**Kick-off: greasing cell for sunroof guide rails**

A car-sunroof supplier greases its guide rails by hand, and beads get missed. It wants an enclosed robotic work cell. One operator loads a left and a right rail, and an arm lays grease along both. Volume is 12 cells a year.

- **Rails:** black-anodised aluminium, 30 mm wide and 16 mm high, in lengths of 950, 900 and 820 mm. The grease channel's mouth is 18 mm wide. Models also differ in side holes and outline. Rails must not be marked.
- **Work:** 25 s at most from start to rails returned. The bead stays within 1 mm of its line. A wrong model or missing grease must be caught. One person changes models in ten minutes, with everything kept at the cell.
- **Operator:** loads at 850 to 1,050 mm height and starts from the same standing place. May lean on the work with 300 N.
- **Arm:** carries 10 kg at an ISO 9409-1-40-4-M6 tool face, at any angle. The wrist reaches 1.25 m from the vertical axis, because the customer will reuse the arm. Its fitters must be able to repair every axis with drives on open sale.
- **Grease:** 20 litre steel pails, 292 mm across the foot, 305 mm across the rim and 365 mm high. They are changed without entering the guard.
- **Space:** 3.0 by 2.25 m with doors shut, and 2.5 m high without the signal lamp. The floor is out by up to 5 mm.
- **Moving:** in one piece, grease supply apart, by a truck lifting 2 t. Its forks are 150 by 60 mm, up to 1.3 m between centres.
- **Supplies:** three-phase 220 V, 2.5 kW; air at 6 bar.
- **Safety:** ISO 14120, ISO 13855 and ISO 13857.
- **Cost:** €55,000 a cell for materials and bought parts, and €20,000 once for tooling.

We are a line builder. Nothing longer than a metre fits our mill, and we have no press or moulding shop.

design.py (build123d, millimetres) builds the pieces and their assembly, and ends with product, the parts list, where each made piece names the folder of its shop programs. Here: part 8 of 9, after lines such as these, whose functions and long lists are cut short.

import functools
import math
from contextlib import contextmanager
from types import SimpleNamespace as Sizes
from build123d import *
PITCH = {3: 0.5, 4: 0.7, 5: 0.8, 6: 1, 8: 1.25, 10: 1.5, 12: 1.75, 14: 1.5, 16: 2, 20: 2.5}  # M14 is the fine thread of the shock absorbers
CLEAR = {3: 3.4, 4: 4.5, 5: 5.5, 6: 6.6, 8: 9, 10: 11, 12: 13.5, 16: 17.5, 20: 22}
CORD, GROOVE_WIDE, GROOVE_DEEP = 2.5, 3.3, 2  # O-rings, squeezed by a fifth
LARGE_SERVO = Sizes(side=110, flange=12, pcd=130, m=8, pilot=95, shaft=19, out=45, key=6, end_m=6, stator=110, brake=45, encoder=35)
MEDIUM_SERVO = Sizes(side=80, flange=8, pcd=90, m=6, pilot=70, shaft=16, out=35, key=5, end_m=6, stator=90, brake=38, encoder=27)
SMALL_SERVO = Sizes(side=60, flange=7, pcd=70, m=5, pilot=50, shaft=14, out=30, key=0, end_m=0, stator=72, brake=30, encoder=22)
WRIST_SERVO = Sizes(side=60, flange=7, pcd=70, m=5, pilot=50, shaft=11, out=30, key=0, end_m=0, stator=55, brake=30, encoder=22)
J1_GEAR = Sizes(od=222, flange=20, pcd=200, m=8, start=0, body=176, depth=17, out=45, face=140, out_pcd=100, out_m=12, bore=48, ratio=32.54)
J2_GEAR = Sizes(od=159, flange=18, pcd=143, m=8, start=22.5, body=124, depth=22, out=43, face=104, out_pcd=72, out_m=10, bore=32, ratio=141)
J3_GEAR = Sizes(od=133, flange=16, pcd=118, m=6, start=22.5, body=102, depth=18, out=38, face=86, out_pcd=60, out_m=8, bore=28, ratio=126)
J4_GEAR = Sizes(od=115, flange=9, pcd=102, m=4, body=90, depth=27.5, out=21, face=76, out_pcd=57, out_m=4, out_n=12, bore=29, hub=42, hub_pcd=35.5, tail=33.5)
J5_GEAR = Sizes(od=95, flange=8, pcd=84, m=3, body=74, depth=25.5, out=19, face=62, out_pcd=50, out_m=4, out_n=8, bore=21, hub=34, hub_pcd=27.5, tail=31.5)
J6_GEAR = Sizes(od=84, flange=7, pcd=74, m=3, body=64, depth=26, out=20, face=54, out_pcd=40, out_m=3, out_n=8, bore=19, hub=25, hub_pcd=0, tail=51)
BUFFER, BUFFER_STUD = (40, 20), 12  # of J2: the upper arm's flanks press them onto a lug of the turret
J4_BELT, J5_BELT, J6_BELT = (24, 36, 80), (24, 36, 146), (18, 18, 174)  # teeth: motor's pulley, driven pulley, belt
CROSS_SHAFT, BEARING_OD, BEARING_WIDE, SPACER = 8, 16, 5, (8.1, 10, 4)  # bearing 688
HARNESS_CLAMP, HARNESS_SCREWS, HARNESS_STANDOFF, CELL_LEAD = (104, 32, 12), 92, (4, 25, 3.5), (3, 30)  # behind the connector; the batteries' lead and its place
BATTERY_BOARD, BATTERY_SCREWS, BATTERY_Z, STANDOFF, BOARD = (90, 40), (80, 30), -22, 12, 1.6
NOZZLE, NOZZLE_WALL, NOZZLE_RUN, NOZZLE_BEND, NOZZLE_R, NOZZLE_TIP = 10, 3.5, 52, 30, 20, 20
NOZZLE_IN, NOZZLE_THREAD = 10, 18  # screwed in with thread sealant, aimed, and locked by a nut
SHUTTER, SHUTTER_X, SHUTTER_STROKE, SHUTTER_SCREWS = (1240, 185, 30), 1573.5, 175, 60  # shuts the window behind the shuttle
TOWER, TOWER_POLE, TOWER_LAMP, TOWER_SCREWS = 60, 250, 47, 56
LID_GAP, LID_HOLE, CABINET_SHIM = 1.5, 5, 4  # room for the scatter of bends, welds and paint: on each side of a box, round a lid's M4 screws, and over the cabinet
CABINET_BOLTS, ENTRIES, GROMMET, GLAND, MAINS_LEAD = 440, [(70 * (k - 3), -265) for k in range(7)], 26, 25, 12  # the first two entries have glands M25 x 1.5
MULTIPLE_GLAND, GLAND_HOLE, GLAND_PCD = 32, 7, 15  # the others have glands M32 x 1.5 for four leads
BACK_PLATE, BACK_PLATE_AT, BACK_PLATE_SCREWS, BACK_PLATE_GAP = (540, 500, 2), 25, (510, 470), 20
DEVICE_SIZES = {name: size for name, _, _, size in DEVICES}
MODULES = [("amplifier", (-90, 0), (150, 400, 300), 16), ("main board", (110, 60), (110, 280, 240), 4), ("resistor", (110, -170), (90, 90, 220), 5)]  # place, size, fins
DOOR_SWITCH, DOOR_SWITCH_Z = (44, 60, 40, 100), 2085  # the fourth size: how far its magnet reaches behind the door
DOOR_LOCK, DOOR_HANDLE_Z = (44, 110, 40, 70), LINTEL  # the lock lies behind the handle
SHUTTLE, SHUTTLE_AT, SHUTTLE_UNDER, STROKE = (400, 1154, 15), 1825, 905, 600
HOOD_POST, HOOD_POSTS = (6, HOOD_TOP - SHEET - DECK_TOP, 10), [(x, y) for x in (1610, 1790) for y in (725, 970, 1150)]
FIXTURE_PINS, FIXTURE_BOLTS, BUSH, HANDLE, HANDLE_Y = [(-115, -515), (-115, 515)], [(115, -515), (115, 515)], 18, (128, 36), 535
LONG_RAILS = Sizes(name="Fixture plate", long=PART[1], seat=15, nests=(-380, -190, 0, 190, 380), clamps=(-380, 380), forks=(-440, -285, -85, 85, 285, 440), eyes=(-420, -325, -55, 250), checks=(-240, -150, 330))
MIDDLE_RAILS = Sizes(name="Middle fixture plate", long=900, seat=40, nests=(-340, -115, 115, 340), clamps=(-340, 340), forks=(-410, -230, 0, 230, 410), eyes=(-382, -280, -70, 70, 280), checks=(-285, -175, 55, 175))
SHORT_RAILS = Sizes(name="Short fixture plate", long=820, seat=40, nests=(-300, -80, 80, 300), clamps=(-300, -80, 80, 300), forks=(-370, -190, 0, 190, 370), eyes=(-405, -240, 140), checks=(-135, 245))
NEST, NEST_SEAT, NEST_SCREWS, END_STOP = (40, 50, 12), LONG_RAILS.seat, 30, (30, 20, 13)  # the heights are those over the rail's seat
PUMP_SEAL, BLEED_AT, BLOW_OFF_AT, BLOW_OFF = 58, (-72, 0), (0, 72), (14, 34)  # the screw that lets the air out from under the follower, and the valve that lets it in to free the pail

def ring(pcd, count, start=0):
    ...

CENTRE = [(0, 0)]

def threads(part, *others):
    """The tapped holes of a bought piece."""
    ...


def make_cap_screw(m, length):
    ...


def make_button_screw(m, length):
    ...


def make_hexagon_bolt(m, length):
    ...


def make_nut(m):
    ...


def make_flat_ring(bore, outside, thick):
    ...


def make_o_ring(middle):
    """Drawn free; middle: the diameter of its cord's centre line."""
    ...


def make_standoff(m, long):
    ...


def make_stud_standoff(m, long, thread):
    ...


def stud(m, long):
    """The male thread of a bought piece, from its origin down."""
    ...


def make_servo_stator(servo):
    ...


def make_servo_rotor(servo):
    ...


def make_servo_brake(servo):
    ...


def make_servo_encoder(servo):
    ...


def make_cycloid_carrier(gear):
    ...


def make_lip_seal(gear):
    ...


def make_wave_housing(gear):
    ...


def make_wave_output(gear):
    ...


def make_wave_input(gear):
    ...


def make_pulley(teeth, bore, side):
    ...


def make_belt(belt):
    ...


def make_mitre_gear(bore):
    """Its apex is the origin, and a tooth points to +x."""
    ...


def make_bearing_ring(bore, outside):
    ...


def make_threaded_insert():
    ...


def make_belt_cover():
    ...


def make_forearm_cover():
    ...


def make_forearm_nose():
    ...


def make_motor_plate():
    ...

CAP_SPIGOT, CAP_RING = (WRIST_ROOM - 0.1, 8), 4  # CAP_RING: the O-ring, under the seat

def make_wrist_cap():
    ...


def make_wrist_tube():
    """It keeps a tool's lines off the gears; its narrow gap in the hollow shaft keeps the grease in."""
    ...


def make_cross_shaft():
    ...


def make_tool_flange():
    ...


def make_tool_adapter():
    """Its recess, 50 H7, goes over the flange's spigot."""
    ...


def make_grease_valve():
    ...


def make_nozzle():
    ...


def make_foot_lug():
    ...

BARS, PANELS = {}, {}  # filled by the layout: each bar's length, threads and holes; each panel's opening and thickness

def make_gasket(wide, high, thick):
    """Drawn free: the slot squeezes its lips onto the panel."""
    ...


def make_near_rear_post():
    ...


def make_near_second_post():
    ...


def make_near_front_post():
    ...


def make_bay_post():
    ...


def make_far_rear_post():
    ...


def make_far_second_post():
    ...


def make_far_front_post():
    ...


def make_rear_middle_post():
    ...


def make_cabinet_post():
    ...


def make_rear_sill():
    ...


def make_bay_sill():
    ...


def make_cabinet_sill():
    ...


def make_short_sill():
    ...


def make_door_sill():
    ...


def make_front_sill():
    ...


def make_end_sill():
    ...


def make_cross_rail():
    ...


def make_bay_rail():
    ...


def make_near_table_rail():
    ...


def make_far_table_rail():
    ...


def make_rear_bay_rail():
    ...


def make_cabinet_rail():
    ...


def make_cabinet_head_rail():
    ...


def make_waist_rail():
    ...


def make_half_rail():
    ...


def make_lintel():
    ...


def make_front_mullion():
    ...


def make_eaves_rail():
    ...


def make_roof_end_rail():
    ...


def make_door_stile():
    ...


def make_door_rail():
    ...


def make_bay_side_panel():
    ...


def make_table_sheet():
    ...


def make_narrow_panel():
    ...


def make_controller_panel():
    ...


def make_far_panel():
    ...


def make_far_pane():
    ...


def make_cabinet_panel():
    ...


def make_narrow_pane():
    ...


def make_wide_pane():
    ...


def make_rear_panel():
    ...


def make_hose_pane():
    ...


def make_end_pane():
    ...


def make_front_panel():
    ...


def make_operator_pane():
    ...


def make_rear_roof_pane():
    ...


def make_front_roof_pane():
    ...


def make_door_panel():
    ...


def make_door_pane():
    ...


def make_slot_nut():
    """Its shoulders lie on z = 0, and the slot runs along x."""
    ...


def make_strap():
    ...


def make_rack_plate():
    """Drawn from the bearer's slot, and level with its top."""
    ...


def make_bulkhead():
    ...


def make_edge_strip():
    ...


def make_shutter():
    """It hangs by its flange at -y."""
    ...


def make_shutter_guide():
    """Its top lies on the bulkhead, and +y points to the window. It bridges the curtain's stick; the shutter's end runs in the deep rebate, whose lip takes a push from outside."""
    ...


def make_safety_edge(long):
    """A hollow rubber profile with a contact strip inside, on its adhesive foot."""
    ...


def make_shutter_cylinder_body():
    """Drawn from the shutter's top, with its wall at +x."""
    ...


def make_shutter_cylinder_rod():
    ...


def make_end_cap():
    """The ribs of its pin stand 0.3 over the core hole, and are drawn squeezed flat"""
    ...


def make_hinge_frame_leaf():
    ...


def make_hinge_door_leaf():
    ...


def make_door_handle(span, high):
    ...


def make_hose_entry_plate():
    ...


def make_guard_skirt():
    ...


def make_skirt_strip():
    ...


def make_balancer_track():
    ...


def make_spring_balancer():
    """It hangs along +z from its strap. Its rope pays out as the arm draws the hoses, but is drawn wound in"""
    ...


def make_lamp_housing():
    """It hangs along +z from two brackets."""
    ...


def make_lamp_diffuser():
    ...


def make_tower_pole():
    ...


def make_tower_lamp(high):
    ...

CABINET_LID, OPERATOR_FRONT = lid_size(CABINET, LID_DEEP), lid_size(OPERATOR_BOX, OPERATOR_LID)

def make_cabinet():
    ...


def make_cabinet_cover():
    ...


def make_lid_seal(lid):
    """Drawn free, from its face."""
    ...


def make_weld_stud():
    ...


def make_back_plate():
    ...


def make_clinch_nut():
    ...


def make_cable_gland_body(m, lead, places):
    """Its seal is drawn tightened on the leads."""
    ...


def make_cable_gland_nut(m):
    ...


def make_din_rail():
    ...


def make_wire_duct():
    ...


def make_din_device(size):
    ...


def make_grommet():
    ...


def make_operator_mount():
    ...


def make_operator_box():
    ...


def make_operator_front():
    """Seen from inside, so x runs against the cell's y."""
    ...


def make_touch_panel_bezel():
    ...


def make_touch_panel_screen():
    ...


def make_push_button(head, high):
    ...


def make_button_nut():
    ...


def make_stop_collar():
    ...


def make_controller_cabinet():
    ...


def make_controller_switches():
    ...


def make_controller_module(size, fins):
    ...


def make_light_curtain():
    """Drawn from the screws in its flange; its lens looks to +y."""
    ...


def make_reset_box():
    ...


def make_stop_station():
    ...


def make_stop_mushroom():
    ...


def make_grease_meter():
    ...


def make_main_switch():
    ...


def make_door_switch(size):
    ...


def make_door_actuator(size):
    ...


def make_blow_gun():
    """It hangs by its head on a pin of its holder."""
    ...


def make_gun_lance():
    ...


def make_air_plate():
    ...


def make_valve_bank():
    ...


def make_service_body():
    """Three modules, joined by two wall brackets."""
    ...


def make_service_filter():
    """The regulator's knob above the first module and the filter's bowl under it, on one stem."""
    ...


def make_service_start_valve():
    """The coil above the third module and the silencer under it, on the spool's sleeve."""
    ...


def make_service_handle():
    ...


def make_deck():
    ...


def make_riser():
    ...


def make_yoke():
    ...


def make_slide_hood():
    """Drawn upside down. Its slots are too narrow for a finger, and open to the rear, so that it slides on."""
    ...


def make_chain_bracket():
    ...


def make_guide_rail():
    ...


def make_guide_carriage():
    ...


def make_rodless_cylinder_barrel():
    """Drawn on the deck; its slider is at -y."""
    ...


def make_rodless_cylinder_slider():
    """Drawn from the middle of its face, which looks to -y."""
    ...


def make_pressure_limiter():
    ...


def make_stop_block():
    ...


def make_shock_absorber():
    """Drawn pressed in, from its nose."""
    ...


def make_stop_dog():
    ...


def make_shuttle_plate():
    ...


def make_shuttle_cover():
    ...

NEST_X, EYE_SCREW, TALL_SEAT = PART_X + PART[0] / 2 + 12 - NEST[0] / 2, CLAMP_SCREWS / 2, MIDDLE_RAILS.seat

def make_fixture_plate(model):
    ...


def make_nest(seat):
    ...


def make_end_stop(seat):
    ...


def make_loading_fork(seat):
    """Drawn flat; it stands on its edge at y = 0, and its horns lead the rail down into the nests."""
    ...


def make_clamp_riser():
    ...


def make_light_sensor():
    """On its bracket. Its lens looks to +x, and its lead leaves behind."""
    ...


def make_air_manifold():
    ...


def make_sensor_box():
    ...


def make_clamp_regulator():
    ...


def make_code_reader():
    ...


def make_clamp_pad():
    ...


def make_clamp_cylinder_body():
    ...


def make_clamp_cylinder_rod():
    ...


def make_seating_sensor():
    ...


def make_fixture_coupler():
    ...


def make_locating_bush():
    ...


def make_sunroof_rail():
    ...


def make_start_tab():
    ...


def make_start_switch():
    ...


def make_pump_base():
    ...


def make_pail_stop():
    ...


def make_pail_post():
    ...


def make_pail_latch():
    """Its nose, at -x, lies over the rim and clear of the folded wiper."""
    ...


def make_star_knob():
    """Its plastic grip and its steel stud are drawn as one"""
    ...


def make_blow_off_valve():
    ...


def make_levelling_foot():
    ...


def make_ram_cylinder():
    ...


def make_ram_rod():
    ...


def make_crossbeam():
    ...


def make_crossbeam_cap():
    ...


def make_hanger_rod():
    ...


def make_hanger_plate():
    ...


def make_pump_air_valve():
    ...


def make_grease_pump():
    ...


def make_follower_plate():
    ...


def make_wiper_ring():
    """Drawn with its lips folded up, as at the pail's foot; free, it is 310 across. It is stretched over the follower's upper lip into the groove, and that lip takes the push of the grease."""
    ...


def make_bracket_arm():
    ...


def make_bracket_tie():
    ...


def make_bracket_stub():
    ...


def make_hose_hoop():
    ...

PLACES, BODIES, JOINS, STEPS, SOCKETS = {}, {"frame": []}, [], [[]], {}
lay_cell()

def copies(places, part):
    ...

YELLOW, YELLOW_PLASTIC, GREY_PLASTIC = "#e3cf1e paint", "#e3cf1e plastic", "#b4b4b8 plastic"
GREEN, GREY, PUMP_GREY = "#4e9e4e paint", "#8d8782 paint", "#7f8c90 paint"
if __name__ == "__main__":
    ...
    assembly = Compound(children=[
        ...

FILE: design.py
        *copies(PLACES["Bearing inner ring"], make_bearing_ring(CROSS_SHAFT, 10.4)),  # Bearing inner ring
        *copies(PLACES["Cross shaft"], make_cross_shaft()),  # Cross shaft
        *copies(PLACES["Spacer ring"], make_flat_ring(*SPACER)),  # Spacer ring
        *copies(PLACES["Mitre gear"], make_mitre_gear(CROSS_SHAFT)),  # Mitre gear
        *copies(PLACES["Hollow mitre gear"], make_mitre_gear(J6_GEAR.hub)),  # Hollow mitre gear
        *copies(PLACES["J6 reducer housing"], make_wave_housing(J6_GEAR)),  # J6 reducer housing
        *copies(PLACES["J6 reducer seal"], make_lip_seal(J6_GEAR)),  # J6 reducer seal
        *copies(PLACES["J6 reducer output"], make_wave_output(J6_GEAR)),  # J6 reducer output
        *copies(PLACES["J6 reducer input"], make_wave_input(J6_GEAR)),  # J6 reducer input
        *copies(PLACES["Wrist cap"], make_wrist_cap()),  # Wrist cap
        *copies(PLACES["Wrist tube"], make_wrist_tube()),  # Wrist tube
        *copies(PLACES["Wrist cap O-ring"], make_o_ring(CAP_SPIGOT[0] - 2 * GROOVE_DEEP + CORD)),  # Wrist cap O-ring
        *copies(PLACES["Motor plate"], make_motor_plate()),  # Motor plate
        *copies(PLACES["Wrist servo stator"], make_servo_stator(WRIST_SERVO)),  # Wrist servo stator
        *copies(PLACES["Wrist servo brake"], make_servo_brake(WRIST_SERVO)),  # Wrist servo brake
        *copies(PLACES["Wrist servo encoder"], make_servo_encoder(WRIST_SERVO)),  # Wrist servo encoder
        *copies(PLACES["Wrist servo rotor"], make_servo_rotor(WRIST_SERVO)),  # Wrist servo rotor
        *copies(PLACES["J5 motor pulley"], make_pulley(J5_BELT[0], WRIST_SERVO.shaft, -1)),  # J5 motor pulley

        *copies(PLACES["J5 belt"], make_belt(J5_BELT)),  # J5 belt
        *copies(PLACES["J6 motor pulley"], make_pulley(J6_BELT[0], WRIST_SERVO.shaft, -1)),  # J6 motor pulley
        *copies(PLACES["Cross shaft pulley"], make_pulley(J6_BELT[1], CROSS_SHAFT, 1)),  # Cross shaft pulley
        *copies(PLACES["J6 belt"], make_belt(J6_BELT)),  # J6 belt
        *copies(PLACES["Belt cover"], make_belt_cover()),  # Belt cover
        *copies(PLACES["Cap screw M4x30"], make_cap_screw(4, 30)),  # Cap screw M4x30
        *copies(PLACES["Forearm cover"], make_forearm_cover()),  # Forearm cover
        *copies(PLACES["Forearm nose"], make_forearm_nose()),  # Forearm nose
        *copies(PLACES["Tool flange"], make_tool_flange()),  # Tool flange
        *copies(PLACES["Tool adapter"], make_tool_adapter()),  # Tool adapter
        *copies(PLACES["Grease valve"], make_grease_valve()),  # Grease valve
        *copies(PLACES["Nozzle"], make_nozzle()),  # Nozzle
        *copies(PLACES["Thin nut M10"], make_nut(10)),  # Thin nut M10
        *copies(PLACES["Controller cabinet"], make_controller_cabinet()),  # Controller cabinet
        *copies(PLACES["Controller switches"], make_controller_switches()),  # Controller switches
        *copies(PLACES["Controller amplifier"], make_controller_module(*MODULES[0][2:])),  # Controller amplifier
        *copies(PLACES["Controller main board"], make_controller_module(*MODULES[1][2:])),  # Controller main board
        *copies(PLACES["Controller resistor"], make_controller_module(*MODULES[2][2:])),  # Controller resistor
        *copies(PLACES["Button screw M4x6"], make_button_screw(4, 6)),  # Button screw M4x6
        *copies(PLACES["Hexagon bolt M6x12"], make_hexagon_bolt(6, 12)),  # Hexagon bolt M6x12
        *copies(PLACES["Near rear post"], make_near_rear_post()),  # Near rear post
        *copies(PLACES["Near second post"], make_near_second_post()),  # Near second post
        *copies(PLACES["Near front post"], make_near_front_post()),  # Near front post
        *copies(PLACES["Bay post"], make_bay_post()),  # Bay post
        *copies(PLACES["Far rear post"], make_far_rear_post()),  # Far rear post
        *copies(PLACES["Far second post"], make_far_second_post()),  # Far second post
        *copies(PLACES["Far front post"], make_far_front_post()),  # Far front post
        *copies(PLACES["Rear middle post"], make_rear_middle_post()),  # Rear middle post
        *copies(PLACES["Cabinet post"], make_cabinet_post()),  # Cabinet post
        *copies(PLACES["Rear sill"], make_rear_sill()),  # Rear sill
        *copies(PLACES["Button screw M8x25"], make_button_screw(8, 25)),  # Button screw M8x25
        *copies(PLACES["Bay sill"], make_bay_sill()),  # Bay sill
        *copies(PLACES["Cabinet sill"], make_cabinet_sill()),  # Cabinet sill
        *copies(PLACES["Short sill"], make_short_sill()),  # Short sill
        *copies(PLACES["Door sill"], make_door_sill()),  # Door sill
        *copies(PLACES["Front sill"], make_front_sill()),  # Front sill
        *copies(PLACES["End sill"], make_end_sill()),  # End sill
        *copies(PLACES["Cross rail"], make_cross_rail()),  # Cross rail
        *copies(PLACES["Bay rail"], make_bay_rail()),  # Bay rail
        *copies(PLACES["Rack plate"], make_rack_plate()),  # Rack plate
        *copies(PLACES["Fixture plate"], make_fixture_plate(LONG_RAILS)),  # Fixture plate
        *copies(PLACES["Short fixture plate"], make_fixture_plate(SHORT_RAILS)),  # Short fixture plate
        *copies(PLACES["Middle fixture plate"], make_fixture_plate(MIDDLE_RAILS)),  # Middle fixture plate
        *copies(PLACES["Locating bush"], make_locating_bush()),  # Locating bush
        *copies(PLACES["Fixture handle"], make_door_handle(*HANDLE)),  # Fixture handle
        *copies(PLACES["Fixture coupler"], make_fixture_coupler()),  # Fixture coupler
        *copies(PLACES["Code reader"], make_code_reader()),  # Code reader
        *copies(PLACES["Clamp regulator"], make_clamp_regulator()),  # Clamp regulator
        *copies(PLACES["Sensor box"], make_sensor_box()),  # Sensor box
        *copies(PLACES["Air manifold"], make_air_manifold()),  # Air manifold
        *copies(PLACES["Nest"], make_nest(NEST_SEAT)),  # Nest
        *copies(PLACES["Tall nest"], make_nest(TALL_SEAT)),  # Tall nest
        *copies(PLACES["Cap screw M5x20"], make_cap_screw(5, 20)),  # Cap screw M5x20
        *copies(PLACES["End stop"], make_end_stop(NEST_SEAT)),  # End stop
        *copies(PLACES["Tall loading fork"], make_loading_fork(TALL_SEAT)),  # Tall loading fork
        *copies(PLACES["Loading fork"], make_loading_fork(NEST_SEAT)),  # Loading fork
        *copies(PLACES["Clamp riser"], make_clamp_riser()),  # Clamp riser
        *copies(PLACES["Tall end stop"], make_end_stop(TALL_SEAT)),  # Tall end stop
        *copies(PLACES["Seating sensor"], make_seating_sensor()),  # Seating sensor
        *copies(PLACES["Light sensor"], make_light_sensor()),  # Light sensor
        *copies(PLACES["Clamp cylinder body"], make_clamp_cylinder_body()),  # Clamp cylinder body
        *copies(PLACES["Clamp cylinder rod"], make_clamp_cylinder_rod()),  # Clamp cylinder rod
        *copies(PLACES["Clamp pad"], make_clamp_pad()),  # Clamp pad
        *copies(PLACES["Cap screw M4x45"], make_cap_screw(4, 45)),  # Cap screw M4x45
        *copies(PLACES["Bay side panel"], make_bay_side_panel()),  # Bay side panel
        *copies(PLACES["Gasket 295 by 680"], make_gasket(*PANELS["Bay side panel"])),  # Gasket 295 by 680
        *copies(PLACES["Near table rail"], make_near_table_rail()),  # Near table rail
        *copies(PLACES["Table sheet"], make_table_sheet()),  # Table sheet
        *copies(PLACES["Gasket 295 by 230"], make_gasket(*PANELS["Table sheet"])),  # Gasket 295 by 230
        *copies(PLACES["End cap"], make_end_cap()),  # End cap
        *copies(PLACES["Far table rail"], make_far_table_rail()),  # Far table rail
        *copies(PLACES["Air plate"], make_air_plate()),  # Air plate
        *copies(PLACES["Valve bank"], make_valve_bank()),  # Valve bank
        *copies(PLACES["Button screw M6x12"], make_button_screw(6, 12)),  # Button screw M6x12
        *copies(PLACES["Service unit body"], make_service_body()),  # Service unit body
        *copies(PLACES["Service unit filter"], make_service_filter()),  # Service unit filter
        *copies(PLACES["Service unit handle"], make_service_handle()),  # Service unit handle
        *copies(PLACES["Service unit start valve"], make_service_start_valve()),  # Service unit start valve
        *copies(PLACES["Slot nut"], make_slot_nut()),  # Slot nut
        *copies(PLACES["Button screw M6x16"], make_button_screw(6, 16)),  # Button screw M6x16
        *copies(PLACES["Bulkhead"], make_bulkhead()),  # Bulkhead
        *copies(PLACES["Edge strip"], make_edge_strip()),  # Edge strip
        *copies(PLACES["Deck"], make_deck()),  # Deck
        *copies(PLACES["Cap screw M8x20"], make_cap_screw(8, 20)),  # Cap screw M8x20
        *copies(PLACES["Riser"], make_riser()),  # Riser
        *copies(PLACES["Guide rail"], make_guide_rail()),  # Guide rail
        *copies(PLACES["Cap screw M5x25"], make_cap_screw(5, 25)),  # Cap screw M5x25
        *copies(PLACES["Guide carriage"], make_guide_carriage()),  # Guide carriage
        *copies(PLACES["Rodless cylinder barrel"], make_rodless_cylinder_barrel()),  # Rodless cylinder barrel
        *copies(PLACES["Rodless cylinder slider"], make_rodless_cylinder_slider()),  # Rodless cylinder slider
        *copies(PLACES["Yoke"], make_yoke()),  # Yoke
        *copies(PLACES["Cap screw M6x65"], make_cap_screw(6, 65)),  # Cap screw M6x65
        *copies(PLACES["Cap screw M6x20"], make_cap_screw(6, 20)),  # Cap screw M6x20
        *copies(PLACES["Stop block"], make_stop_block()),  # Stop block
        *copies(PLACES["Cap screw M8x50"], make_cap_screw(8, 50)),  # Cap screw M8x50
        *copies(PLACES["Shock absorber"], make_shock_absorber()),  # Shock absorber
        *copies(PLACES["Pressure limiter"], make_pressure_limiter()),  # Pressure limiter
        *copies(PLACES["Chain bracket"], make_chain_bracket()),  # Chain bracket
        *copies(PLACES["Hood post"], make_stud_standoff(*HOOD_POST)),  # Hood post
        *copies(PLACES["Slide hood"], make_slide_hood()),  # Slide hood
        *copies(PLACES["Shuttle plate"], make_shuttle_plate()),  # Shuttle plate
        *copies(PLACES["Shuttle safety edge"], make_safety_edge(SHUTTLE[1])),  # Shuttle safety edge
        *copies(PLACES["Shuttle cover"], make_shuttle_cover()),  # Shuttle cover
        *copies(PLACES["Stop dog"], make_stop_dog()),  # Stop dog
        *copies(PLACES["Sunroof rail"], make_sunroof_rail()),  # Sunroof rail

        *copies(PLACES["Rear bay rail"], make_rear_bay_rail()),  # Rear bay rail
        *copies(PLACES["Far pane"], make_far_pane()),  # Far pane
        *copies(PLACES["Gasket 520 by 560"], make_gasket(*PANELS["Far pane"])),  # Gasket 520 by 560
        *copies(PLACES["Cabinet rail"], make_cabinet_rail()),  # Cabinet rail
        *copies(PLACES["Narrow panel"], make_narrow_panel()),  # Narrow panel
        *copies(PLACES["Gasket 268 by 680"], make_gasket(*PANELS["Narrow panel"])),  # Gasket 268 by 680
        *copies(PLACES["Cabinet head rail"], make_cabinet_head_rail()),  # Cabinet head rail
        *copies(PLACES["Cap screw M8x40"], make_cap_screw(8, 40)),  # Cap screw M8x40
        *copies(PLACES["Controller panel"], make_controller_panel()),  # Controller panel
        *copies(PLACES["Gasket 520 by 665"], make_gasket(*PANELS["Controller panel"])),  # Gasket 520 by 665
        *copies(PLACES["Far panel"], make_far_panel()),  # Far panel
        *copies(PLACES["Gasket 520 by 570"], make_gasket(*PANELS["Far panel"])),  # Gasket 520 by 570
        *copies(PLACES["Cabinet panel"], make_cabinet_panel()),  # Cabinet panel
        *copies(PLACES["Gasket 975 by 450"], make_gasket(*PANELS["Cabinet panel"])),  # Gasket 975 by 450
        *copies(PLACES["Narrow pane"], make_narrow_pane()),  # Narrow pane
        *copies(PLACES["Gasket 520 by 720"], make_gasket(*PANELS["Narrow pane"])),  # Gasket 520 by 720
        *copies(PLACES["Waist rail"], make_waist_rail()),  # Waist rail
        *copies(PLACES["Wide pane"], make_wide_pane()),  # Wide pane
        *copies(PLACES["Gasket 975 by 720"], make_gasket(*PANELS["Wide pane"])),  # Gasket 975 by 720
        *copies(PLACES["Rear panel"], make_rear_panel()),  # Rear panel
        *copies(PLACES["Gasket 832 by 1175"], make_gasket(*PANELS["Rear panel"])),  # Gasket 832 by 1175
        *copies(PLACES["Half rail"], make_half_rail()),  # Half rail
        *copies(PLACES["Hose pane"], make_hose_pane()),  # Hose pane
        *copies(PLACES["Gasket 832 by 720"], make_gasket(*PANELS["Operator pane"])),  # Gasket 832 by 720
        *copies(PLACES["End pane"], make_end_pane()),  # End pane
        *copies(PLACES["Lintel"], make_lintel()),  # Lintel
        *copies(PLACES["Front mullion"], make_front_mullion()),  # Front mullion
        *copies(PLACES["Front panel"], make_front_panel()),  # Front panel
        *copies(PLACES["Gasket 832 by 195"], make_gasket(*PANELS["Front panel"])),  # Gasket 832 by 195
        *copies(PLACES["Operator pane"], make_operator_pane()),  # Operator pane

        *copies(PLACES["Strap"], make_strap()),  # Strap
        *copies(PLACES["Shutter cylinder body"], make_shutter_cylinder_body()),  # Shutter cylinder body
        *copies(PLACES["Shutter cylinder rod"], make_shutter_cylinder_rod()),  # Shutter cylinder rod
        *copies(PLACES["Shutter"], make_shutter()),  # Shutter
        *copies(PLACES["Shutter safety edge"], make_safety_edge(SHUTTER[0] - 10)),  # Shutter safety edge
        *copies(PLACES["Shutter guide"], make_shutter_guide()),  # Shutter guide
        *copies(PLACES["Cap screw M6x55"], make_cap_screw(6, 55)),  # Cap screw M6x55
        *copies(PLACES["Stop station box"], make_stop_station()),  # Stop station box
        *copies(PLACES["Stop station button"], make_stop_mushroom()),  # Stop station button
        *copies(PLACES["Eaves rail"], make_eaves_rail()),  # Eaves rail
        *copies(PLACES["Roof end rail"], make_roof_end_rail()),  # Roof end rail
        *copies(PLACES["Rear roof pane"], make_rear_roof_pane()),  # Rear roof pane
        *copies(PLACES["Gasket 1090 by 1710"], make_gasket(*PANELS["Rear roof pane"])),  # Gasket 1090 by 1710
        *copies(PLACES["Front roof pane"], make_front_roof_pane()),  # Front roof pane
        *copies(PLACES["Gasket 405 by 1710"], make_gasket(*PANELS["Front roof pane"])),  # Gasket 405 by 1710
        *copies(PLACES["Light curtain"], make_light_curtain()),  # Light curtain
        *copies(PLACES["Guard skirt"], make_guard_skirt()),  # Guard skirt
        *copies(PLACES["Skirt strip"], make_skirt_strip()),  # Skirt strip
        *copies(PLACES["Reset box"], make_reset_box()),  # Reset box
        *copies(PLACES["Main switch"], make_main_switch()),  # Main switch
        *copies(PLACES["Grease meter"], make_grease_meter()),  # Grease meter
        *copies(PLACES["Blow gun body"], make_blow_gun()),  # Blow gun body
        *copies(PLACES["Blow gun lance"], make_gun_lance()),  # Blow gun lance
        *copies(PLACES["Door switch"], make_door_switch(DOOR_SWITCH)),  # Door switch
        *copies(PLACES["Door lock"], make_door_switch(DOOR_LOCK)),  # Door lock
        *copies(PLACES["Hose entry plate"], make_hose_entry_plate()),  # Hose entry plate
        *copies(PLACES["Balancer track"], make_balancer_track()),  # Balancer track
        *copies(PLACES["Spring balancer"], make_spring_balancer()),  # Spring balancer
        *copies(PLACES["Lamp housing"], make_lamp_housing()),  # Lamp housing
        *copies(PLACES["Lamp diffuser"], make_lamp_diffuser()),  # Lamp diffuser
        *copies(PLACES["Tower pole"], make_tower_pole()),  # Tower pole
        *copies(PLACES["Tower blue lamp"], make_tower_lamp(TOWER_LAMP)),  # Tower blue lamp
        *copies(PLACES["Tower green lamp"], make_tower_lamp(TOWER_LAMP)),  # Tower green lamp
        *copies(PLACES["Tower amber lamp"], make_tower_lamp(TOWER_LAMP)),  # Tower amber lamp
        *copies(PLACES["Tower red lamp"], make_tower_lamp(TOWER_LAMP)),  # Tower red lamp
        *copies(PLACES["Tower cap"], make_tower_lamp(12)),  # Tower cap
        *copies(PLACES["Start tab"], make_start_tab()),  # Start tab
        *copies(PLACES["Start switch"], make_start_switch()),  # Start switch
        *copies(PLACES["Cabinet"], make_cabinet()),  # Cabinet
        *copies(PLACES["Cabinet shim"], make_flat_ring(CLEAR[6], 24, CABINET_SHIM)),  # Cabinet shim
        *copies(PLACES["Grommet"], make_grommet()),  # Grommet
        *copies(PLACES["Cable gland body"], make_cable_gland_body(GLAND, MAINS_LEAD, CENTRE)),  # Cable gland body
        *copies(PLACES["Cable gland nut"], make_cable_gland_nut(GLAND)),  # Cable gland nut
        *copies(PLACES["Multiple gland body"], make_cable_gland_body(MULTIPLE_GLAND, GLAND_HOLE, ring(GLAND_PCD, 4))),  # Multiple gland body
        *copies(PLACES["Multiple gland nut"], make_cable_gland_nut(MULTIPLE_GLAND)),  # Multiple gland nut
        *copies(PLACES["Earth stud"], make_button_screw(6, 12)),  # Earth stud
        *copies(PLACES["Nut M6"], make_nut(6)),  # Nut M6
        *copies(PLACES["Plate standoff"], make_standoff(6, BACK_PLATE_GAP)),  # Plate standoff
        *copies(PLACES["Back plate"], make_back_plate()),  # Back plate
        *copies(PLACES["Clinch nut"], make_clinch_nut()),  # Clinch nut
        *copies(PLACES["Lid washer"], make_flat_ring(CLEAR[4], 12, LID_GAP)),  # Lid washer
        *copies(PLACES["DIN rail"], make_din_rail()),  # DIN rail
        *copies(PLACES["Main breaker"], make_din_device(DEVICE_SIZES["Main breaker"])),  # Main breaker
        *copies(PLACES["Breaker"], make_din_device(DEVICE_SIZES["Breaker"])),  # Breaker
        *copies(PLACES["Contactor"], make_din_device(DEVICE_SIZES["Contactor"])),  # Contactor
        *copies(PLACES["Power supply"], make_din_device(DEVICE_SIZES["Power supply"])),  # Power supply
        *copies(PLACES["PLC"], make_din_device(DEVICE_SIZES["PLC"])),  # PLC
        *copies(PLACES["Input output module"], make_din_device(DEVICE_SIZES["Input output module"])),  # Input output module
        *copies(PLACES["Network switch"], make_din_device(DEVICE_SIZES["Network switch"])),  # Network switch
        *copies(PLACES["Safety controller"], make_din_device(DEVICE_SIZES["Safety controller"])),  # Safety controller
        *copies(PLACES["Terminal row"], make_din_device(DEVICE_SIZES["Terminal row"])),  # Terminal row
        *copies(PLACES["Wire duct"], make_wire_duct()),  # Wire duct
        *copies(PLACES["Cabinet cover"], make_cabinet_cover()),  # Cabinet cover
        *copies(PLACES["Weld stud"], make_weld_stud()),  # Weld stud
        *copies(PLACES["Cabinet seal"], make_lid_seal(CABINET_LID)),  # Cabinet seal
        *copies(PLACES["Operator mount"], make_operator_mount()),  # Operator mount
        *copies(PLACES["Operator box"], make_operator_box()),  # Operator box
        *copies(PLACES["Operator front"], make_operator_front()),  # Operator front
        *copies(PLACES["Operator seal"], make_lid_seal(OPERATOR_FRONT)),  # Operator seal
        *copies(PLACES["Touch panel bezel"], make_touch_panel_bezel()),  # Touch panel bezel
        *copies(PLACES["Touch panel screen"], make_touch_panel_screen()),  # Touch panel screen
        *copies(PLACES["Pilot lamp"], make_push_button(24, 18)),  # Pilot lamp
        *copies(PLACES["Button nut"], make_button_nut()),  # Button nut
        *copies(PLACES["Start button"], make_push_button(24, 18)),  # Start button
        *copies(PLACES["Stop button"], make_push_button(30, 20)),  # Stop button
        *copies(PLACES["Stop collar"], make_stop_collar()),  # Stop collar
        *copies(PLACES["Emergency stop"], make_push_button(40, 32)),  # Emergency stop
        *copies(PLACES["Door stile"], make_door_stile()),  # Door stile
        *copies(PLACES["Door rail"], make_door_rail()),  # Door rail
        *copies(PLACES["Door panel"], make_door_panel()),  # Door panel
        *copies(PLACES["Gasket 875 by 1123"], make_gasket(*PANELS["Door panel"])),  # Gasket 875 by 1123
        *copies(PLACES["Door pane"], make_door_pane()),  # Door pane
        *copies(PLACES["Gasket 875 by 668"], make_gasket(*PANELS["Door pane"])),  # Gasket 875 by 668
        *copies(PLACES["Door handle"], make_door_handle(HANDLE[0], HANDLE[1] + 8)),  # Door handle
        *copies(PLACES["Door actuator"], make_door_actuator(DOOR_SWITCH)),  # Door actuator
        *copies(PLACES["Lock actuator"], make_door_actuator(DOOR_LOCK)),  # Lock actuator
        *copies(PLACES["Hinge frame leaf"], make_hinge_frame_leaf()),  # Hinge frame leaf
        *copies(PLACES["Hinge door leaf"], make_hinge_door_leaf()),  # Hinge door leaf
        *copies(PLACES["Pump base"], make_pump_base()),  # Pump base
        *copies(PLACES["Levelling foot"], make_levelling_foot()),  # Levelling foot
        *copies(PLACES["Nut M12"], make_nut(12)),  # Nut M12
        *copies(PLACES["Ram cylinder"], make_ram_cylinder()),  # Ram cylinder
        *copies(PLACES["Ram rod"], make_ram_rod()),  # Ram rod
        *copies(PLACES["Bracket arm"], make_bracket_arm()),  # Bracket arm
        *copies(PLACES["Bracket tie"], make_bracket_tie()),  # Bracket tie
        *copies(PLACES["Bracket stub"], make_bracket_stub()),  # Bracket stub
        *copies(PLACES["Hose hoop"], make_hose_hoop()),  # Hose hoop
        *copies(PLACES["Crossbeam"], make_crossbeam()),  # Crossbeam
        *copies(PLACES["Crossbeam cap"], make_crossbeam_cap()),  # Crossbeam cap
        *copies(PLACES["Hanger rod"], make_hanger_rod()),  # Hanger rod
        *copies(PLACES["Hanger plate"], make_hanger_plate()),  # Hanger plate
        *copies(PLACES["Grease pump body"], make_grease_pump()),  # Grease pump body
        *copies(PLACES["Grease pump O-ring"], make_o_ring(PUMP_SEAL)),  # Grease pump O-ring
        *copies(PLACES["Pump air valve"], make_pump_air_valve()),  # Pump air valve
        *copies(PLACES["Follower plate"], make_follower_plate()),  # Follower plate
        *copies(PLACES["Wiper ring"], make_wiper_ring()),  # Wiper ring
        *copies(PLACES["Blow-off valve"], make_blow_off_valve()),  # Blow-off valve
        *copies(PLACES["Pail stop"], make_pail_stop()),  # Pail stop
        *copies(PLACES["Pail post"], make_pail_post()),  # Pail post
        *copies(PLACES["Pail latch"], make_pail_latch()),  # Pail latch
        *copies(PLACES["Star knob"], make_star_knob()),  # Star knob
        *copies(PLACES["Cap screw M12x35"], make_cap_screw(12, 35)),  # Cap screw M12x35
        *copies(PLACES["Cap screw M16x30"], make_cap_screw(16, 30)),  # Cap screw M16x30
    ])

    product = {
        "name": "Robot greasing cell for sunroof guide rails",
        "yearly": 12,
        "pieces": {
            "Floor plate": {"folder": "floor_plate", "material": "mild steel S235", "finish": "#7f7fe8 paint"},
            "Rear fork tube": {"folder": "rear_fork_tube", "material": "mild steel S235", "finish": GREY},
            "Front fork tube": {"folder": "front_fork_tube", "material": "mild steel S235", "finish": GREY},
            "Front beam": {"folder": "front_beam", "material": "mild steel S235", "finish": GREY},
            "Side beam": {"folder": "side_beam", "material": "mild steel S235", "finish": GREY},
            "Inner beam": {"folder": "inner_beam", "material": "mild steel S235", "finish": GREY},
            "Short beam": {"folder": "short_beam", "material": "mild steel S235", "finish": GREY},
            "Bay beam": {"folder": "bay_beam", "material": "mild steel S235", "finish": GREY},
            "Beam cap": {"folder": "beam_cap", "material": "mild steel S235", "finish": GREY},
            "Foot lug": {"folder": "foot_lug", "material": "mild steel S235", "finish": GREY, "threads": threads(make_foot_lug())},
            "Pedestal pad": {"folder": "pedestal_pad", "material": "mild steel S235", "finish": GREY},
            "Slide leg": {"folder": "slide_leg", "material": "mild steel S235", "finish": GREY},
            "Leg pad": {"folder": "leg_pad", "material": "mild steel S235", "finish": GREY},
            "Controller bearer": {"folder": "controller_bearer", "material": "mild steel S235", "finish": "black paint"},
            "Hexagon bolt M20x70": {"bought": "ISO4017 M20x70"},
            "Nut M20": {"bought": "ISO4032 M20"},
            "Hold-down bolt M16x55": {"bought": "ISO4017 M16x55", "finish": "#e0a820 zinc steel"},
            "Earth lock washer": {"bought": "serrated lock washer DIN 6798 A 6.4", "material": "spring steel", "finish": "zinc steel"},
            "Earth lug": {"bought": "ring cable lug M6, 2.5 mm2, tinned", "material": "copper", "finish": "zinc steel"},
            "Button screw M6x10": {"bought": "ISO7380 M6x10"},
            "Tube plug": {"bought": "ribbed end plug for tube 60 x 60 x 6", "material": "PE", "finish": "black plastic"},
            "Pedestal foot": {"folder": "pedestal_foot", "material": "mild steel S235", "finish": GREY},
            "Pedestal column": {"folder": "pedestal_column", "material": "mild steel S235", "finish": GREY},
            "Gusset": {"folder": "gusset", "material": "mild steel S235", "finish": GREY},
            "Pedestal top": {"folder": "pedestal_top", "material": "mild steel S235", "finish": GREY},
            "Hexagon bolt M16x45": {"bought": "ISO4017 M16x45"},
            "Dowel 12x30": {"bought": "ISO2338 12x30"},
            "Diamond pin": {"bought": "diamond locating pin 12 m6 x 30, hardened", "material": "hardened steel", "finish": "ground steel"},
            "Arm base": {"folder": "arm_base", "material": "cast iron", "finish": "black paint"},
            "Harness bush": {"bought": "open rubber cable bush for a 50 hole, bore 46", "material": "rubber EPDM", "finish": "black rubber"},
            "Harness clamp": {"bought": "split strain-relief frame with a slit rubber insert for thirteen leads", "material": "PA6", "finish": "black plastic"},
            "Clamp standoff": {"bought": "hexagon standoff M4 x 25, male and female", "material": "steel", "finish": "zinc steel", "threads": threads(make_stud_standoff(*HARNESS_STANDOFF), stud(*HARNESS_STANDOFF[::2]))},
            "J1 stop block": {"folder": "j1_stop_block", "material": "alloy steel 42CrMo4", "finish": "blackened steel"},
            "J1 stop pad": {"bought": "self-adhesive polyurethane buffer pad 32 x 20 x 5, 90 Shore A", "material": "polyurethane rubber", "finish": "black rubber"},
            "J2 buffer": {"bought": "polyurethane stop buffer 40 x 20, 90 Shore A, on a steel plate with an M8 stud", "material": "polyurethane rubber", "finish": "black rubber", "grams": 55, "threads": [stud(8, BUFFER_STUD)]},
            "Connector plate": {"folder": "connector_plate", "material": "mild steel S235", "finish": "zinc steel"},
            "Heavy connector": {"bought": "heavy multipole connector with hood, 8 power pins of 40 A, 16 of 16 A and 42 signal pins, 400 V", "material": "aluminium", "finish": "grey paint", "grams": 450},
            "Standoff": {"bought": "hexagon standoff M3 x 12, female both ends", "material": "brass", "finish": "brass", "threads": threads(make_standoff(3, STANDOFF))},
            "Cap screw M3x8": {"bought": "ISO4762 M3x8"},
            "Battery board": {"folder": "battery_board", "material": "FR4", "finish": "green plastic"},
            "Cap screw M5x10": {"bought": "ISO4762 M5x10"},
            "Turret": {"folder": "turret", "material": "cast iron", "finish": YELLOW},
            "Tube seal": {"bought": "rotary shaft seal 52 x 62 x 8, type A, nbr", "material": "rubber NBR", "finish": "black rubber", "grams": 14},
            "Diamond pin 6x12": {"bought": "diamond locating pin 6 m6 x 12, head f7, hardened", "material": "hardened steel", "finish": "ground steel"},
            "J1 reducer case": {"bought": "hollow cycloidal reducer with centre gear, 32.54 to 1, 490 N m", "material": "alloy steel", "finish": "blackened steel", "grams": 6200},
            "J1 reducer seal": {"bought": "hollow cycloidal reducer with centre gear, 32.54 to 1, 490 N m", "material": "rubber NBR", "finish": "black rubber"},
            "J1 reducer case O-ring": {"bought": "hollow cycloidal reducer with centre gear, 32.54 to 1, 490 N m", "material": "rubber NBR", "finish": "black rubber"},
            "J1 reducer carrier": {"bought": "hollow cycloidal reducer with centre gear, 32.54 to 1, 490 N m", "material": "alloy steel", "finish": "bright steel", "grams": 6000, "threads": threads(make_cycloid_carrier(J1_GEAR))},
            "J1 reducer centre gear": {"bought": "hollow cycloidal reducer with centre gear, 32.54 to 1, 490 N m", "material": "alloy steel", "finish": "ground steel", "grams": 1500},
            "Cap screw M8x35": {"bought": "ISO4762 M8x35"},
            "Cap screw M12x45": {"bought": "ISO4762 M12x45"},
            "Large servo stator": {"bought": "AC servo motor 1.5 kW 200 V 4.8 N m, flange 110, with shaft seal, 24 V brake and absolute encoder", "material": "steel", "finish": "black paint", "grams": 4300},
            "Large servo brake": {"bought": "AC servo motor 1.5 kW 200 V 4.8 N m, flange 110, with shaft seal, 24 V brake and absolute encoder", "material": "steel", "finish": "dark grey paint", "grams": 1500},
            "Large servo encoder": {"bought": "AC servo motor 1.5 kW 200 V 4.8 N m, flange 110, with shaft seal, 24 V brake and absolute encoder", "material": "PBT", "finish": "red plastic", "grams": 200},
            "Large servo rotor": {"bought": "AC servo motor 1.5 kW 200 V 4.8 N m, flange 110, with shaft seal, 24 V brake and absolute encoder", "material": "steel", "finish": "bright steel", "grams": 1500, "threads": threads(make_servo_rotor(LARGE_SERVO))},
            "Pinion": {"folder": "pinion", "material": "case-hardening steel 16MnCr5", "finish": "ground steel"},
            "Set screw M5x6": {"bought": "ISO4026 M5x6"},
            "Cap screw M8x25": {"bought": "ISO4762 M8x25"},
            "Sealing ring": {"bought": "flat sealing ring DIN 7603 8 x 12 x 1, copper, for M8", "material": "copper, annealed", "finish": "copper"},
            "Cap screw M8x12": {"bought": "ISO4762 M8x12"},
            "J2 reducer case": {"bought": "cycloidal reducer 141 to 1, 412 N m", "material": "alloy steel", "finish": "blackened steel", "grams": 2900},
            "J2 reducer seal": {"bought": "cycloidal reducer 141 to 1, 412 N m", "material": "rubber NBR", "finish": "black rubber"},
            "J2 reducer case O-ring": {"bought": "cycloidal reducer 141 to 1, 412 N m", "material": "rubber NBR", "finish": "black rubber"},
            "J2 reducer carrier": {"bought": "cycloidal reducer 141 to 1, 412 N m", "material": "alloy steel", "finish": "bright steel", "grams": 3200, "threads": threads(make_cycloid_carrier(J2_GEAR))},
            "J2 reducer face O-ring": {"bought": "cycloidal reducer 141 to 1, 412 N m", "material": "rubber NBR", "finish": "black rubber"},
            "J2 reducer input gear": {"bought": "cycloidal reducer 141 to 1, 412 N m", "material": "alloy steel", "finish": "ground steel", "grams": 130},
            "Cap screw M8x30": {"bought": "ISO4762 M8x30"},
            "Cap screw M6x30": {"bought": "ISO4762 M6x30"},
            "Rear turret cover": {"folder": "rear_turret_cover", "material": "ASA", "finish": YELLOW_PLASTIC},
            "Threaded insert": {"bought": "knurled heat-set insert M6 x 12.7", "material": "brass", "finish": "brass", "threads": threads(make_threaded_insert())},
            "Front turret cover": {"folder": "front_turret_cover", "material": "ASA", "finish": YELLOW_PLASTIC},
            "Cap screw M6x25": {"bought": "ISO4762 M6x25"},
            "Cable box": {"folder": "cable_box", "material": "PA12", "finish": YELLOW},
            "Sleeve grommet": {"bought": "conduit grommet for a 40 sleeve and a 30 hole", "material": "rubber EPDM", "finish": "#b4b4b8 rubber"},
            "Hose clip": {"bought": "worm-drive hose clip DIN 3017, 32 to 50, 9 wide", "material": "stainless steel", "finish": "stainless steel"},
            "Upper arm": {"folder": "upper_arm", "material": "aluminium A356", "finish": YELLOW},
            "Washer M10": {"bought": "ISO7089 M10"},
            "Cap screw M10x35": {"bought": "ISO4762 M10x35"},
            "Elbow casing": {"folder": "elbow_casing", "material": "aluminium A356", "finish": YELLOW},
            "J3 reducer case": {"bought": "cycloidal reducer 126 to 1, 245 N m", "material": "alloy steel", "finish": YELLOW, "grams": 1750},
            "J3 reducer seal": {"bought": "cycloidal reducer 126 to 1, 245 N m", "material": "rubber NBR", "finish": "black rubber"},
            "J3 reducer case O-ring": {"bought": "cycloidal reducer 126 to 1, 245 N m", "material": "rubber NBR", "finish": "black rubber"},
            "J3 reducer carrier": {"bought": "cycloidal reducer 126 to 1, 245 N m", "material": "alloy steel", "finish": "bright steel", "grams": 1900, "threads": threads(make_cycloid_carrier(J3_GEAR))},
            "J3 reducer face O-ring": {"bought": "cycloidal reducer 126 to 1, 245 N m", "material": "rubber NBR", "finish": "black rubber"},
            "J3 reducer input gear": {"bought": "cycloidal reducer 126 to 1, 245 N m", "material": "alloy steel", "finish": "ground steel", "grams": 130},
            "Medium servo stator": {"bought": "AC servo motor 750 W 200 V 2.4 N m, flange 80, with shaft seal, 24 V brake and absolute encoder", "material": "steel", "finish": "black paint", "grams": 1900},
            "Medium servo brake": {"bought": "AC servo motor 750 W 200 V 2.4 N m, flange 80, with shaft seal, 24 V brake and absolute encoder", "material": "steel", "finish": "dark grey paint", "grams": 750},
            "Medium servo encoder": {"bought": "AC servo motor 750 W 200 V 2.4 N m, flange 80, with shaft seal, 24 V brake and absolute encoder", "material": "PBT", "finish": "red plastic", "grams": 100},
            "Medium servo rotor": {"bought": "AC servo motor 750 W 200 V 2.4 N m, flange 80, with shaft seal, 24 V brake and absolute encoder", "material": "steel", "finish": "bright steel", "grams": 650, "threads": threads(make_servo_rotor(MEDIUM_SERVO))},
            "Cap screw M6x18": {"bought": "ISO4762 M6x18"},
            "Diamond pin 4x12": {"bought": "diamond locating pin 4 m6 x 12, head f7, hardened", "material": "hardened steel", "finish": "ground steel"},
            "J4 reducer housing": {"bought": "strain wave reducer size 25, hollow, with output spigot and lip seal, 50 to 1, 39 N m", "material": "alloy steel", "finish": YELLOW, "grams": 1428},
            "J4 reducer seal": {"bought": "strain wave reducer size 25, hollow, with output spigot and lip seal, 50 to 1, 39 N m", "material": "rubber NBR", "finish": "black rubber"},
            "J4 reducer output": {"bought": "strain wave reducer size 25, hollow, with output spigot and lip seal, 50 to 1, 39 N m", "material": "bearing steel", "finish": "bright steel", "grams": 420, "threads": threads(make_wave_output(J4_GEAR))},
            "J4 reducer input": {"bought": "strain wave reducer size 25, hollow, with output spigot and lip seal, 50 to 1, 39 N m", "material": "alloy steel", "finish": "bright steel", "grams": 200, "threads": threads(make_wave_input(J4_GEAR))},
            "Cap screw M4x16": {"bought": "ISO4762 M4x16"},
            "J4 hollow pulley": {"bought": "timing pulley HTD 5M, 36 teeth, 9 mm belt, flange mounted, bore 29", "material": "aluminium 6061", "finish": "aluminium"},
            "Cap screw M3x12": {"bought": "ISO4762 M3x12"},
            "Belt case": {"folder": "belt_case", "material": "aluminium 6061-T6", "finish": YELLOW},

            "Small servo stator": {"bought": "AC servo motor 400 W 200 V 1.27 N m, flange 60, with shaft seal, 24 V brake and absolute encoder", "material": "steel", "finish": "black paint", "grams": 950},
            "Small servo brake": {"bought": "AC servo motor 400 W 200 V 1.27 N m, flange 60, with shaft seal, 24 V brake and absolute encoder", "material": "steel", "finish": "dark grey paint", "grams": 380},
            "Small servo encoder": {"bought": "AC servo motor 400 W 200 V 1.27 N m, flange 60, with shaft seal, 24 V brake and absolute encoder", "material": "PBT", "finish": "red plastic", "grams": 60},
            "Small servo rotor": {"bought": "AC servo motor 400 W 200 V 1.27 N m, flange 60, with shaft seal, 24 V brake and absolute encoder", "material": "steel", "finish": "bright steel", "grams": 330},
            "J4 motor pulley": {"bought": "timing pulley HTD 5M, 24 teeth, 9 mm belt, bore 14", "material": "aluminium 6061", "finish": "aluminium", "threads": threads(make_pulley(J4_BELT[0], SMALL_SERVO.shaft, 1))},
            "Set screw M4x5": {"bought": "ISO4026 M4x5"},
            "Cap screw M5x14": {"bought": "ISO4762 M5x14"},
            "J4 belt": {"bought": "timing belt round-tooth 5 mm, 9 wide, endless, 400 long, 80 teeth", "material": "rubber CR", "finish": "black rubber"},
            "Washer M5": {"bought": "thick washer DIN 7349 5.3 x 15 x 2", "material": "mild steel", "finish": "zinc steel"},
            "Cap screw M5x45": {"bought": "ISO4762 M5x45"},
            "Elbow cover": {"folder": "elbow_cover", "material": "PA12", "finish": YELLOW},
            "Cap screw M4x12": {"bought": "ISO4762 M4x12"},
            "Washer M8": {"bought": "ISO7089 M8"},
        "Washer M6": {"bought": "extra large washer ISO 7094 6.6 x 22 x 2", "material": "mild steel", "finish": "zinc steel"},
            "Upper arm cover": {"folder": "upper_arm_cover", "material": "aluminium 5052-H32", "finish": YELLOW},
            "Button screw M4x10": {"bought": "ISO7380 M4x10"},
            "Shoulder cap": {"folder": "shoulder_cap", "material": "aluminium 6061-T6", "finish": YELLOW},
            "Button screw M5x20": {"bought": "ISO7380 M5x20"},
            "Sleeve swivel": {"bought": "flanged swivel fitting for a 40 robot sleeve", "material": "PA6", "finish": GREY_PLASTIC},
            "Sleeve saddle": {"folder": "sleeve_saddle", "material": "PA12", "finish": YELLOW},
            "Circlip": {"bought": "shaft circlip DIN 471 35 x 1.5, groove 33 x 1.6", "material": "spring steel", "finish": "blackened steel", "grams": 4, "flexible": True},
            "Elbow cap": {"folder": "elbow_cap", "material": "aluminium 6061-T6", "finish": YELLOW},
            "Forearm": {"folder": "forearm", "material": "aluminium A356", "finish": YELLOW},
            "Cable liner": {"folder": "cable_liner", "material": "acetal (POM)", "finish": "white plastic"},
            "Cap screw M4x20": {"bought": "ISO4762 M4x20"},
            "J5 reducer housing": {"bought": "strain wave reducer size 20, hollow, with output spigot and lip seal, 50 to 1, 25 N m", "material": "alloy steel", "finish": "grey steel", "grams": 938},
            "J5 reducer seal": {"bought": "strain wave reducer size 20, hollow, with output spigot and lip seal, 50 to 1, 25 N m", "material": "rubber NBR", "finish": "black rubber"},
            "J5 reducer output": {"bought": "strain wave reducer size 20, hollow, with output spigot and lip seal, 50 to 1, 25 N m", "material": "bearing steel", "finish": "bright steel", "grams": 276, "threads": threads(make_wave_output(J5_GEAR))},
            "J5 reducer input": {"bought": "strain wave reducer size 20, hollow, with output spigot and lip seal, 50 to 1, 25 N m", "material": "alloy steel", "finish": "bright steel", "grams": 120, "threads": threads(make_wave_input(J5_GEAR))},
            "Cap screw M3x14": {"bought": "ISO4762 M3x14"},
            "J5 hollow pulley": {"bought": "timing pulley HTD 5M, 36 teeth, 9 mm belt, flange mounted, bore 21", "material": "aluminium 6061", "finish": "aluminium"},
            "Wrist housing": {"folder": "wrist_housing", "material": "aluminium A356", "finish": YELLOW},
            "Bearing sleeve": {"folder": "bearing_sleeve", "material": "alloy steel 42CrMo4", "finish": "bright steel"},
            "Bearing outer ring": {"bought": "BEARING 688"},
            "Bearing inner ring": {"bought": "BEARING 688"},
            "Cross shaft": {"folder": "cross_shaft", "material": "alloy steel 42CrMo4", "finish": "bright steel"},
            "Spacer ring": {"bought": "spacer ring 8 x 10 x 4, ground", "material": "steel", "finish": "bright steel"},
            "Mitre gear": {"bought": "mitre gear, module 1, 40 teeth, bore 8, hardened", "material": "hardened steel", "finish": "blackened steel", "threads": threads(make_mitre_gear(CROSS_SHAFT))},
            "Hollow mitre gear": {"bought": "mitre gear, module 1, 40 teeth, bore 25, hardened", "material": "hardened steel", "finish": "blackened steel", "threads": threads(make_mitre_gear(J6_GEAR.hub))},
            "J6 reducer housing": {"bought": "strain wave reducer, hollow shaft unit 17, 50 to 1, 16 N m", "material": "alloy steel", "finish": "grey steel", "grams": 460},
            "J6 reducer seal": {"bought": "strain wave reducer, hollow shaft unit 17, 50 to 1, 16 N m", "material": "rubber NBR", "finish": "black rubber"},
            "J6 reducer output": {"bought": "strain wave reducer, hollow shaft unit 17, 50 to 1, 16 N m", "material": "bearing steel", "finish": "bright steel", "grams": 320, "threads": threads(make_wave_output(J6_GEAR))},
            "J6 reducer input": {"bought": "strain wave reducer, hollow shaft unit 17, 50 to 1, 16 N m", "material": "alloy steel", "finish": "bright steel", "grams": 110},
            "Wrist cap": {"folder": "wrist_cap", "material": "aluminium 6061-T6", "finish": YELLOW},
            "Wrist tube": {"folder": "wrist_tube", "material": "stainless steel 304", "finish": "stainless steel"},
            "Wrist cap O-ring": {"bought": "O-ring 54 x 2.5, nbr", "material": "rubber NBR", "finish": "black rubber"},
            "Motor plate": {"folder": "motor_plate", "material": "mild steel S235", "finish": "zinc steel"},
            "Wrist servo stator": {"bought": "AC servo motor 200 W 200 V 0.64 N m, flange 60, with shaft seal, 24 V brake and absolute encoder", "material": "steel", "finish": "black paint", "grams": 680},
            "Wrist servo brake": {"bought": "AC servo motor 200 W 200 V 0.64 N m, flange 60, with shaft seal, 24 V brake and absolute encoder", "material": "steel", "finish": "dark grey paint", "grams": 340},
            "Wrist servo encoder": {"bought": "AC servo motor 200 W 200 V 0.64 N m, flange 60, with shaft seal, 24 V brake and absolute encoder", "material": "PBT", "finish": "red plastic", "grams": 60},
            "Wrist servo rotor": {"bought": "AC servo motor 200 W 200 V 0.64 N m, flange 60, with shaft seal, 24 V brake and absolute encoder", "material": "steel", "finish": "bright steel", "grams": 220},
            "J5 motor pulley": {"bought": "timing pulley HTD 5M, 24 teeth, 9 mm belt, bore 11", "material": "aluminium 6061", "finish": "aluminium", "threads": threads(make_pulley(J5_BELT[0], WRIST_SERVO.shaft, -1))},
            "J5 belt": {"bought": "timing belt round-tooth 5 mm, 9 wide, endless, 730 long, 146 teeth", "material": "rubber CR", "finish": "black rubber"},
            "J6 motor pulley": {"bought": "timing pulley HTD 5M, 18 teeth, 9 mm belt, bore 11", "material": "aluminium 6061", "finish": "aluminium", "threads": threads(make_pulley(J6_BELT[0], WRIST_SERVO.shaft, -1))},
            "Cross shaft pulley": {"bought": "timing pulley HTD 5M, 18 teeth, 9 mm belt, bore 8", "material": "aluminium 6061", "finish": "aluminium", "threads": threads(make_pulley(J6_BELT[1], CROSS_SHAFT, 1))},
            "J6 belt": {"bought": "timing belt round-tooth 5 mm, 9 wide, endless, 870 long, 174 teeth", "material": "rubber CR", "finish": "black rubber"},
            "Belt cover": {"folder": "belt_cover", "material": "aluminium A356", "finish": YELLOW},
            "Cap screw M4x30": {"bought": "ISO4762 M4x30"},
            "Forearm cover": {"folder": "forearm_cover", "material": "PA12", "finish": YELLOW},
            "Forearm nose": {"folder": "forearm_nose", "material": "PA12", "finish": YELLOW},
            "Tool flange": {"folder": "tool_flange", "material": "alloy steel 42CrMo4", "finish": "blackened steel"},
            "Tool adapter": {"folder": "tool_adapter", "material": "aluminium 6061-T6", "finish": "aluminium"},
            "Grease valve": {"bought": "needle dispensing valve with suck-back, opened by air and shut by its spring, 200 bar, G1/4", "material": "stainless steel", "finish": "stainless steel", "grams": 480, "threads": threads(make_grease_valve())},
            "Nozzle": {"folder": "nozzle", "material": "stainless steel 304", "finish": "stainless steel", "threads": [{"male": True, "d": NOZZLE, "pitch": PITCH[NOZZLE], "from": [0, 0, 0], "to": [0, 0, NOZZLE_THREAD]}]},
            "Thin nut M10": {"bought": "ISO4035 M10"},
            "Controller cabinet": {"bought": "six-axis robot controller, three-phase 200 V 2 kVA, with servo amplifier, brake outputs, stop board with safe zones, and braking resistor", "material": "steel", "finish": "#505050 paint", "grams": 19000, "threads": threads(make_controller_cabinet())},
            "Controller switches": {"bought": "six-axis robot controller, three-phase 200 V 2 kVA, with servo amplifier, brake outputs, stop board with safe zones, and braking resistor", "material": "PA6", "finish": "black plastic", "grams": 200},
            "Controller amplifier": {"bought": "six-axis robot controller, three-phase 200 V 2 kVA, with servo amplifier, brake outputs, stop board with safe zones, and braking resistor", "material": "aluminium", "finish": "aluminium", "grams": 15000, "threads": threads(make_controller_module(*MODULES[0][2:]))},
            "Controller main board": {"bought": "six-axis robot controller, three-phase 200 V 2 kVA, with servo amplifier, brake outputs, stop board with safe zones, and braking resistor", "material": "aluminium", "finish": YELLOW, "grams": 4000, "threads": threads(make_controller_module(*MODULES[1][2:]))},
            "Controller resistor": {"bought": "six-axis robot controller, three-phase 200 V 2 kVA, with servo amplifier, brake outputs, stop board with safe zones, and braking resistor", "material": "aluminium", "finish": "dark grey paint", "grams": 1800, "threads": threads(make_controller_module(*MODULES[2][2:]))},
            "Button screw M4x6": {"bought": "ISO7380 M4x6"},
            "Hexagon bolt M6x12": {"bought": "ISO4017 M6x12"},
            "Near rear post": {"folder": "near_rear_post", "material": "aluminium 6063-T6", "finish": "black anodised aluminium"},
            "Near second post": {"folder": "near_second_post", "material": "aluminium 6063-T6", "finish": "black anodised aluminium"},
            "Near front post": {"folder": "near_front_post", "material": "aluminium 6063-T6", "finish": "black anodised aluminium"},
            "Bay post": {"folder": "bay_post", "material": "aluminium 6063-T6", "finish": "black anodised aluminium"},
            "Far rear post": {"folder": "far_rear_post", "material": "aluminium 6063-T6", "finish": "black anodised aluminium"},
            "Far second post": {"folder": "far_second_post", "material": "aluminium 6063-T6", "finish": "black anodised aluminium"},
            "Far front post": {"folder": "far_front_post", "material": "aluminium 6063-T6", "finish": "black anodised aluminium"},
            "Rear middle post": {"folder": "rear_middle_post", "material": "aluminium 6063-T6", "finish": "black anodised aluminium"},
            "Cabinet post": {"folder": "cabinet_post", "material": "aluminium 6063-T6", "finish": "black anodised aluminium"},
            "Rear sill": {"folder": "rear_sill", "material": "aluminium 6063-T6", "finish": "black anodised aluminium"},
            "Button screw M8x25": {"bought": "ISO7380 M8x25"},
            "Bay sill": {"folder": "bay_sill", "material": "aluminium 6063-T6", "finish": "black anodised aluminium"},
            "Cabinet sill": {"folder": "cabinet_sill", "material": "aluminium 6063-T6", "finish": "black anodised aluminium"},
            "Short sill": {"folder": "short_sill", "material": "aluminium 6063-T6", "finish": "black anodised aluminium"},
            "Door sill": {"folder": "door_sill", "material": "aluminium 6063-T6", "finish": "black anodised aluminium"},
            "Front sill": {"folder": "front_sill", "material": "aluminium 6063-T6", "finish": "black anodised aluminium"},
            "End sill": {"folder": "end_sill", "material": "aluminium 6063-T6", "finish": "black anodised aluminium"},
            "Cross rail": {"folder": "cross_rail", "material": "aluminium 6063-T6", "finish": "black anodised aluminium"},
            "Bay rail": {"folder": "bay_rail", "material": "aluminium 6063-T6", "finish": "black anodised aluminium"},
            "Rack plate": {"folder": "rack_plate", "material": "mild steel S235", "finish": "#7fa87f paint"},
            "Fixture plate": {"folder": "fixture_plate", "material": "aluminium 6061-T6", "finish": "#7fe6ea anodised aluminium"},
            "Short fixture plate": {"folder": "short_fixture_plate", "material": "aluminium 6061-T6", "finish": "#7fe6ea anodised aluminium"},
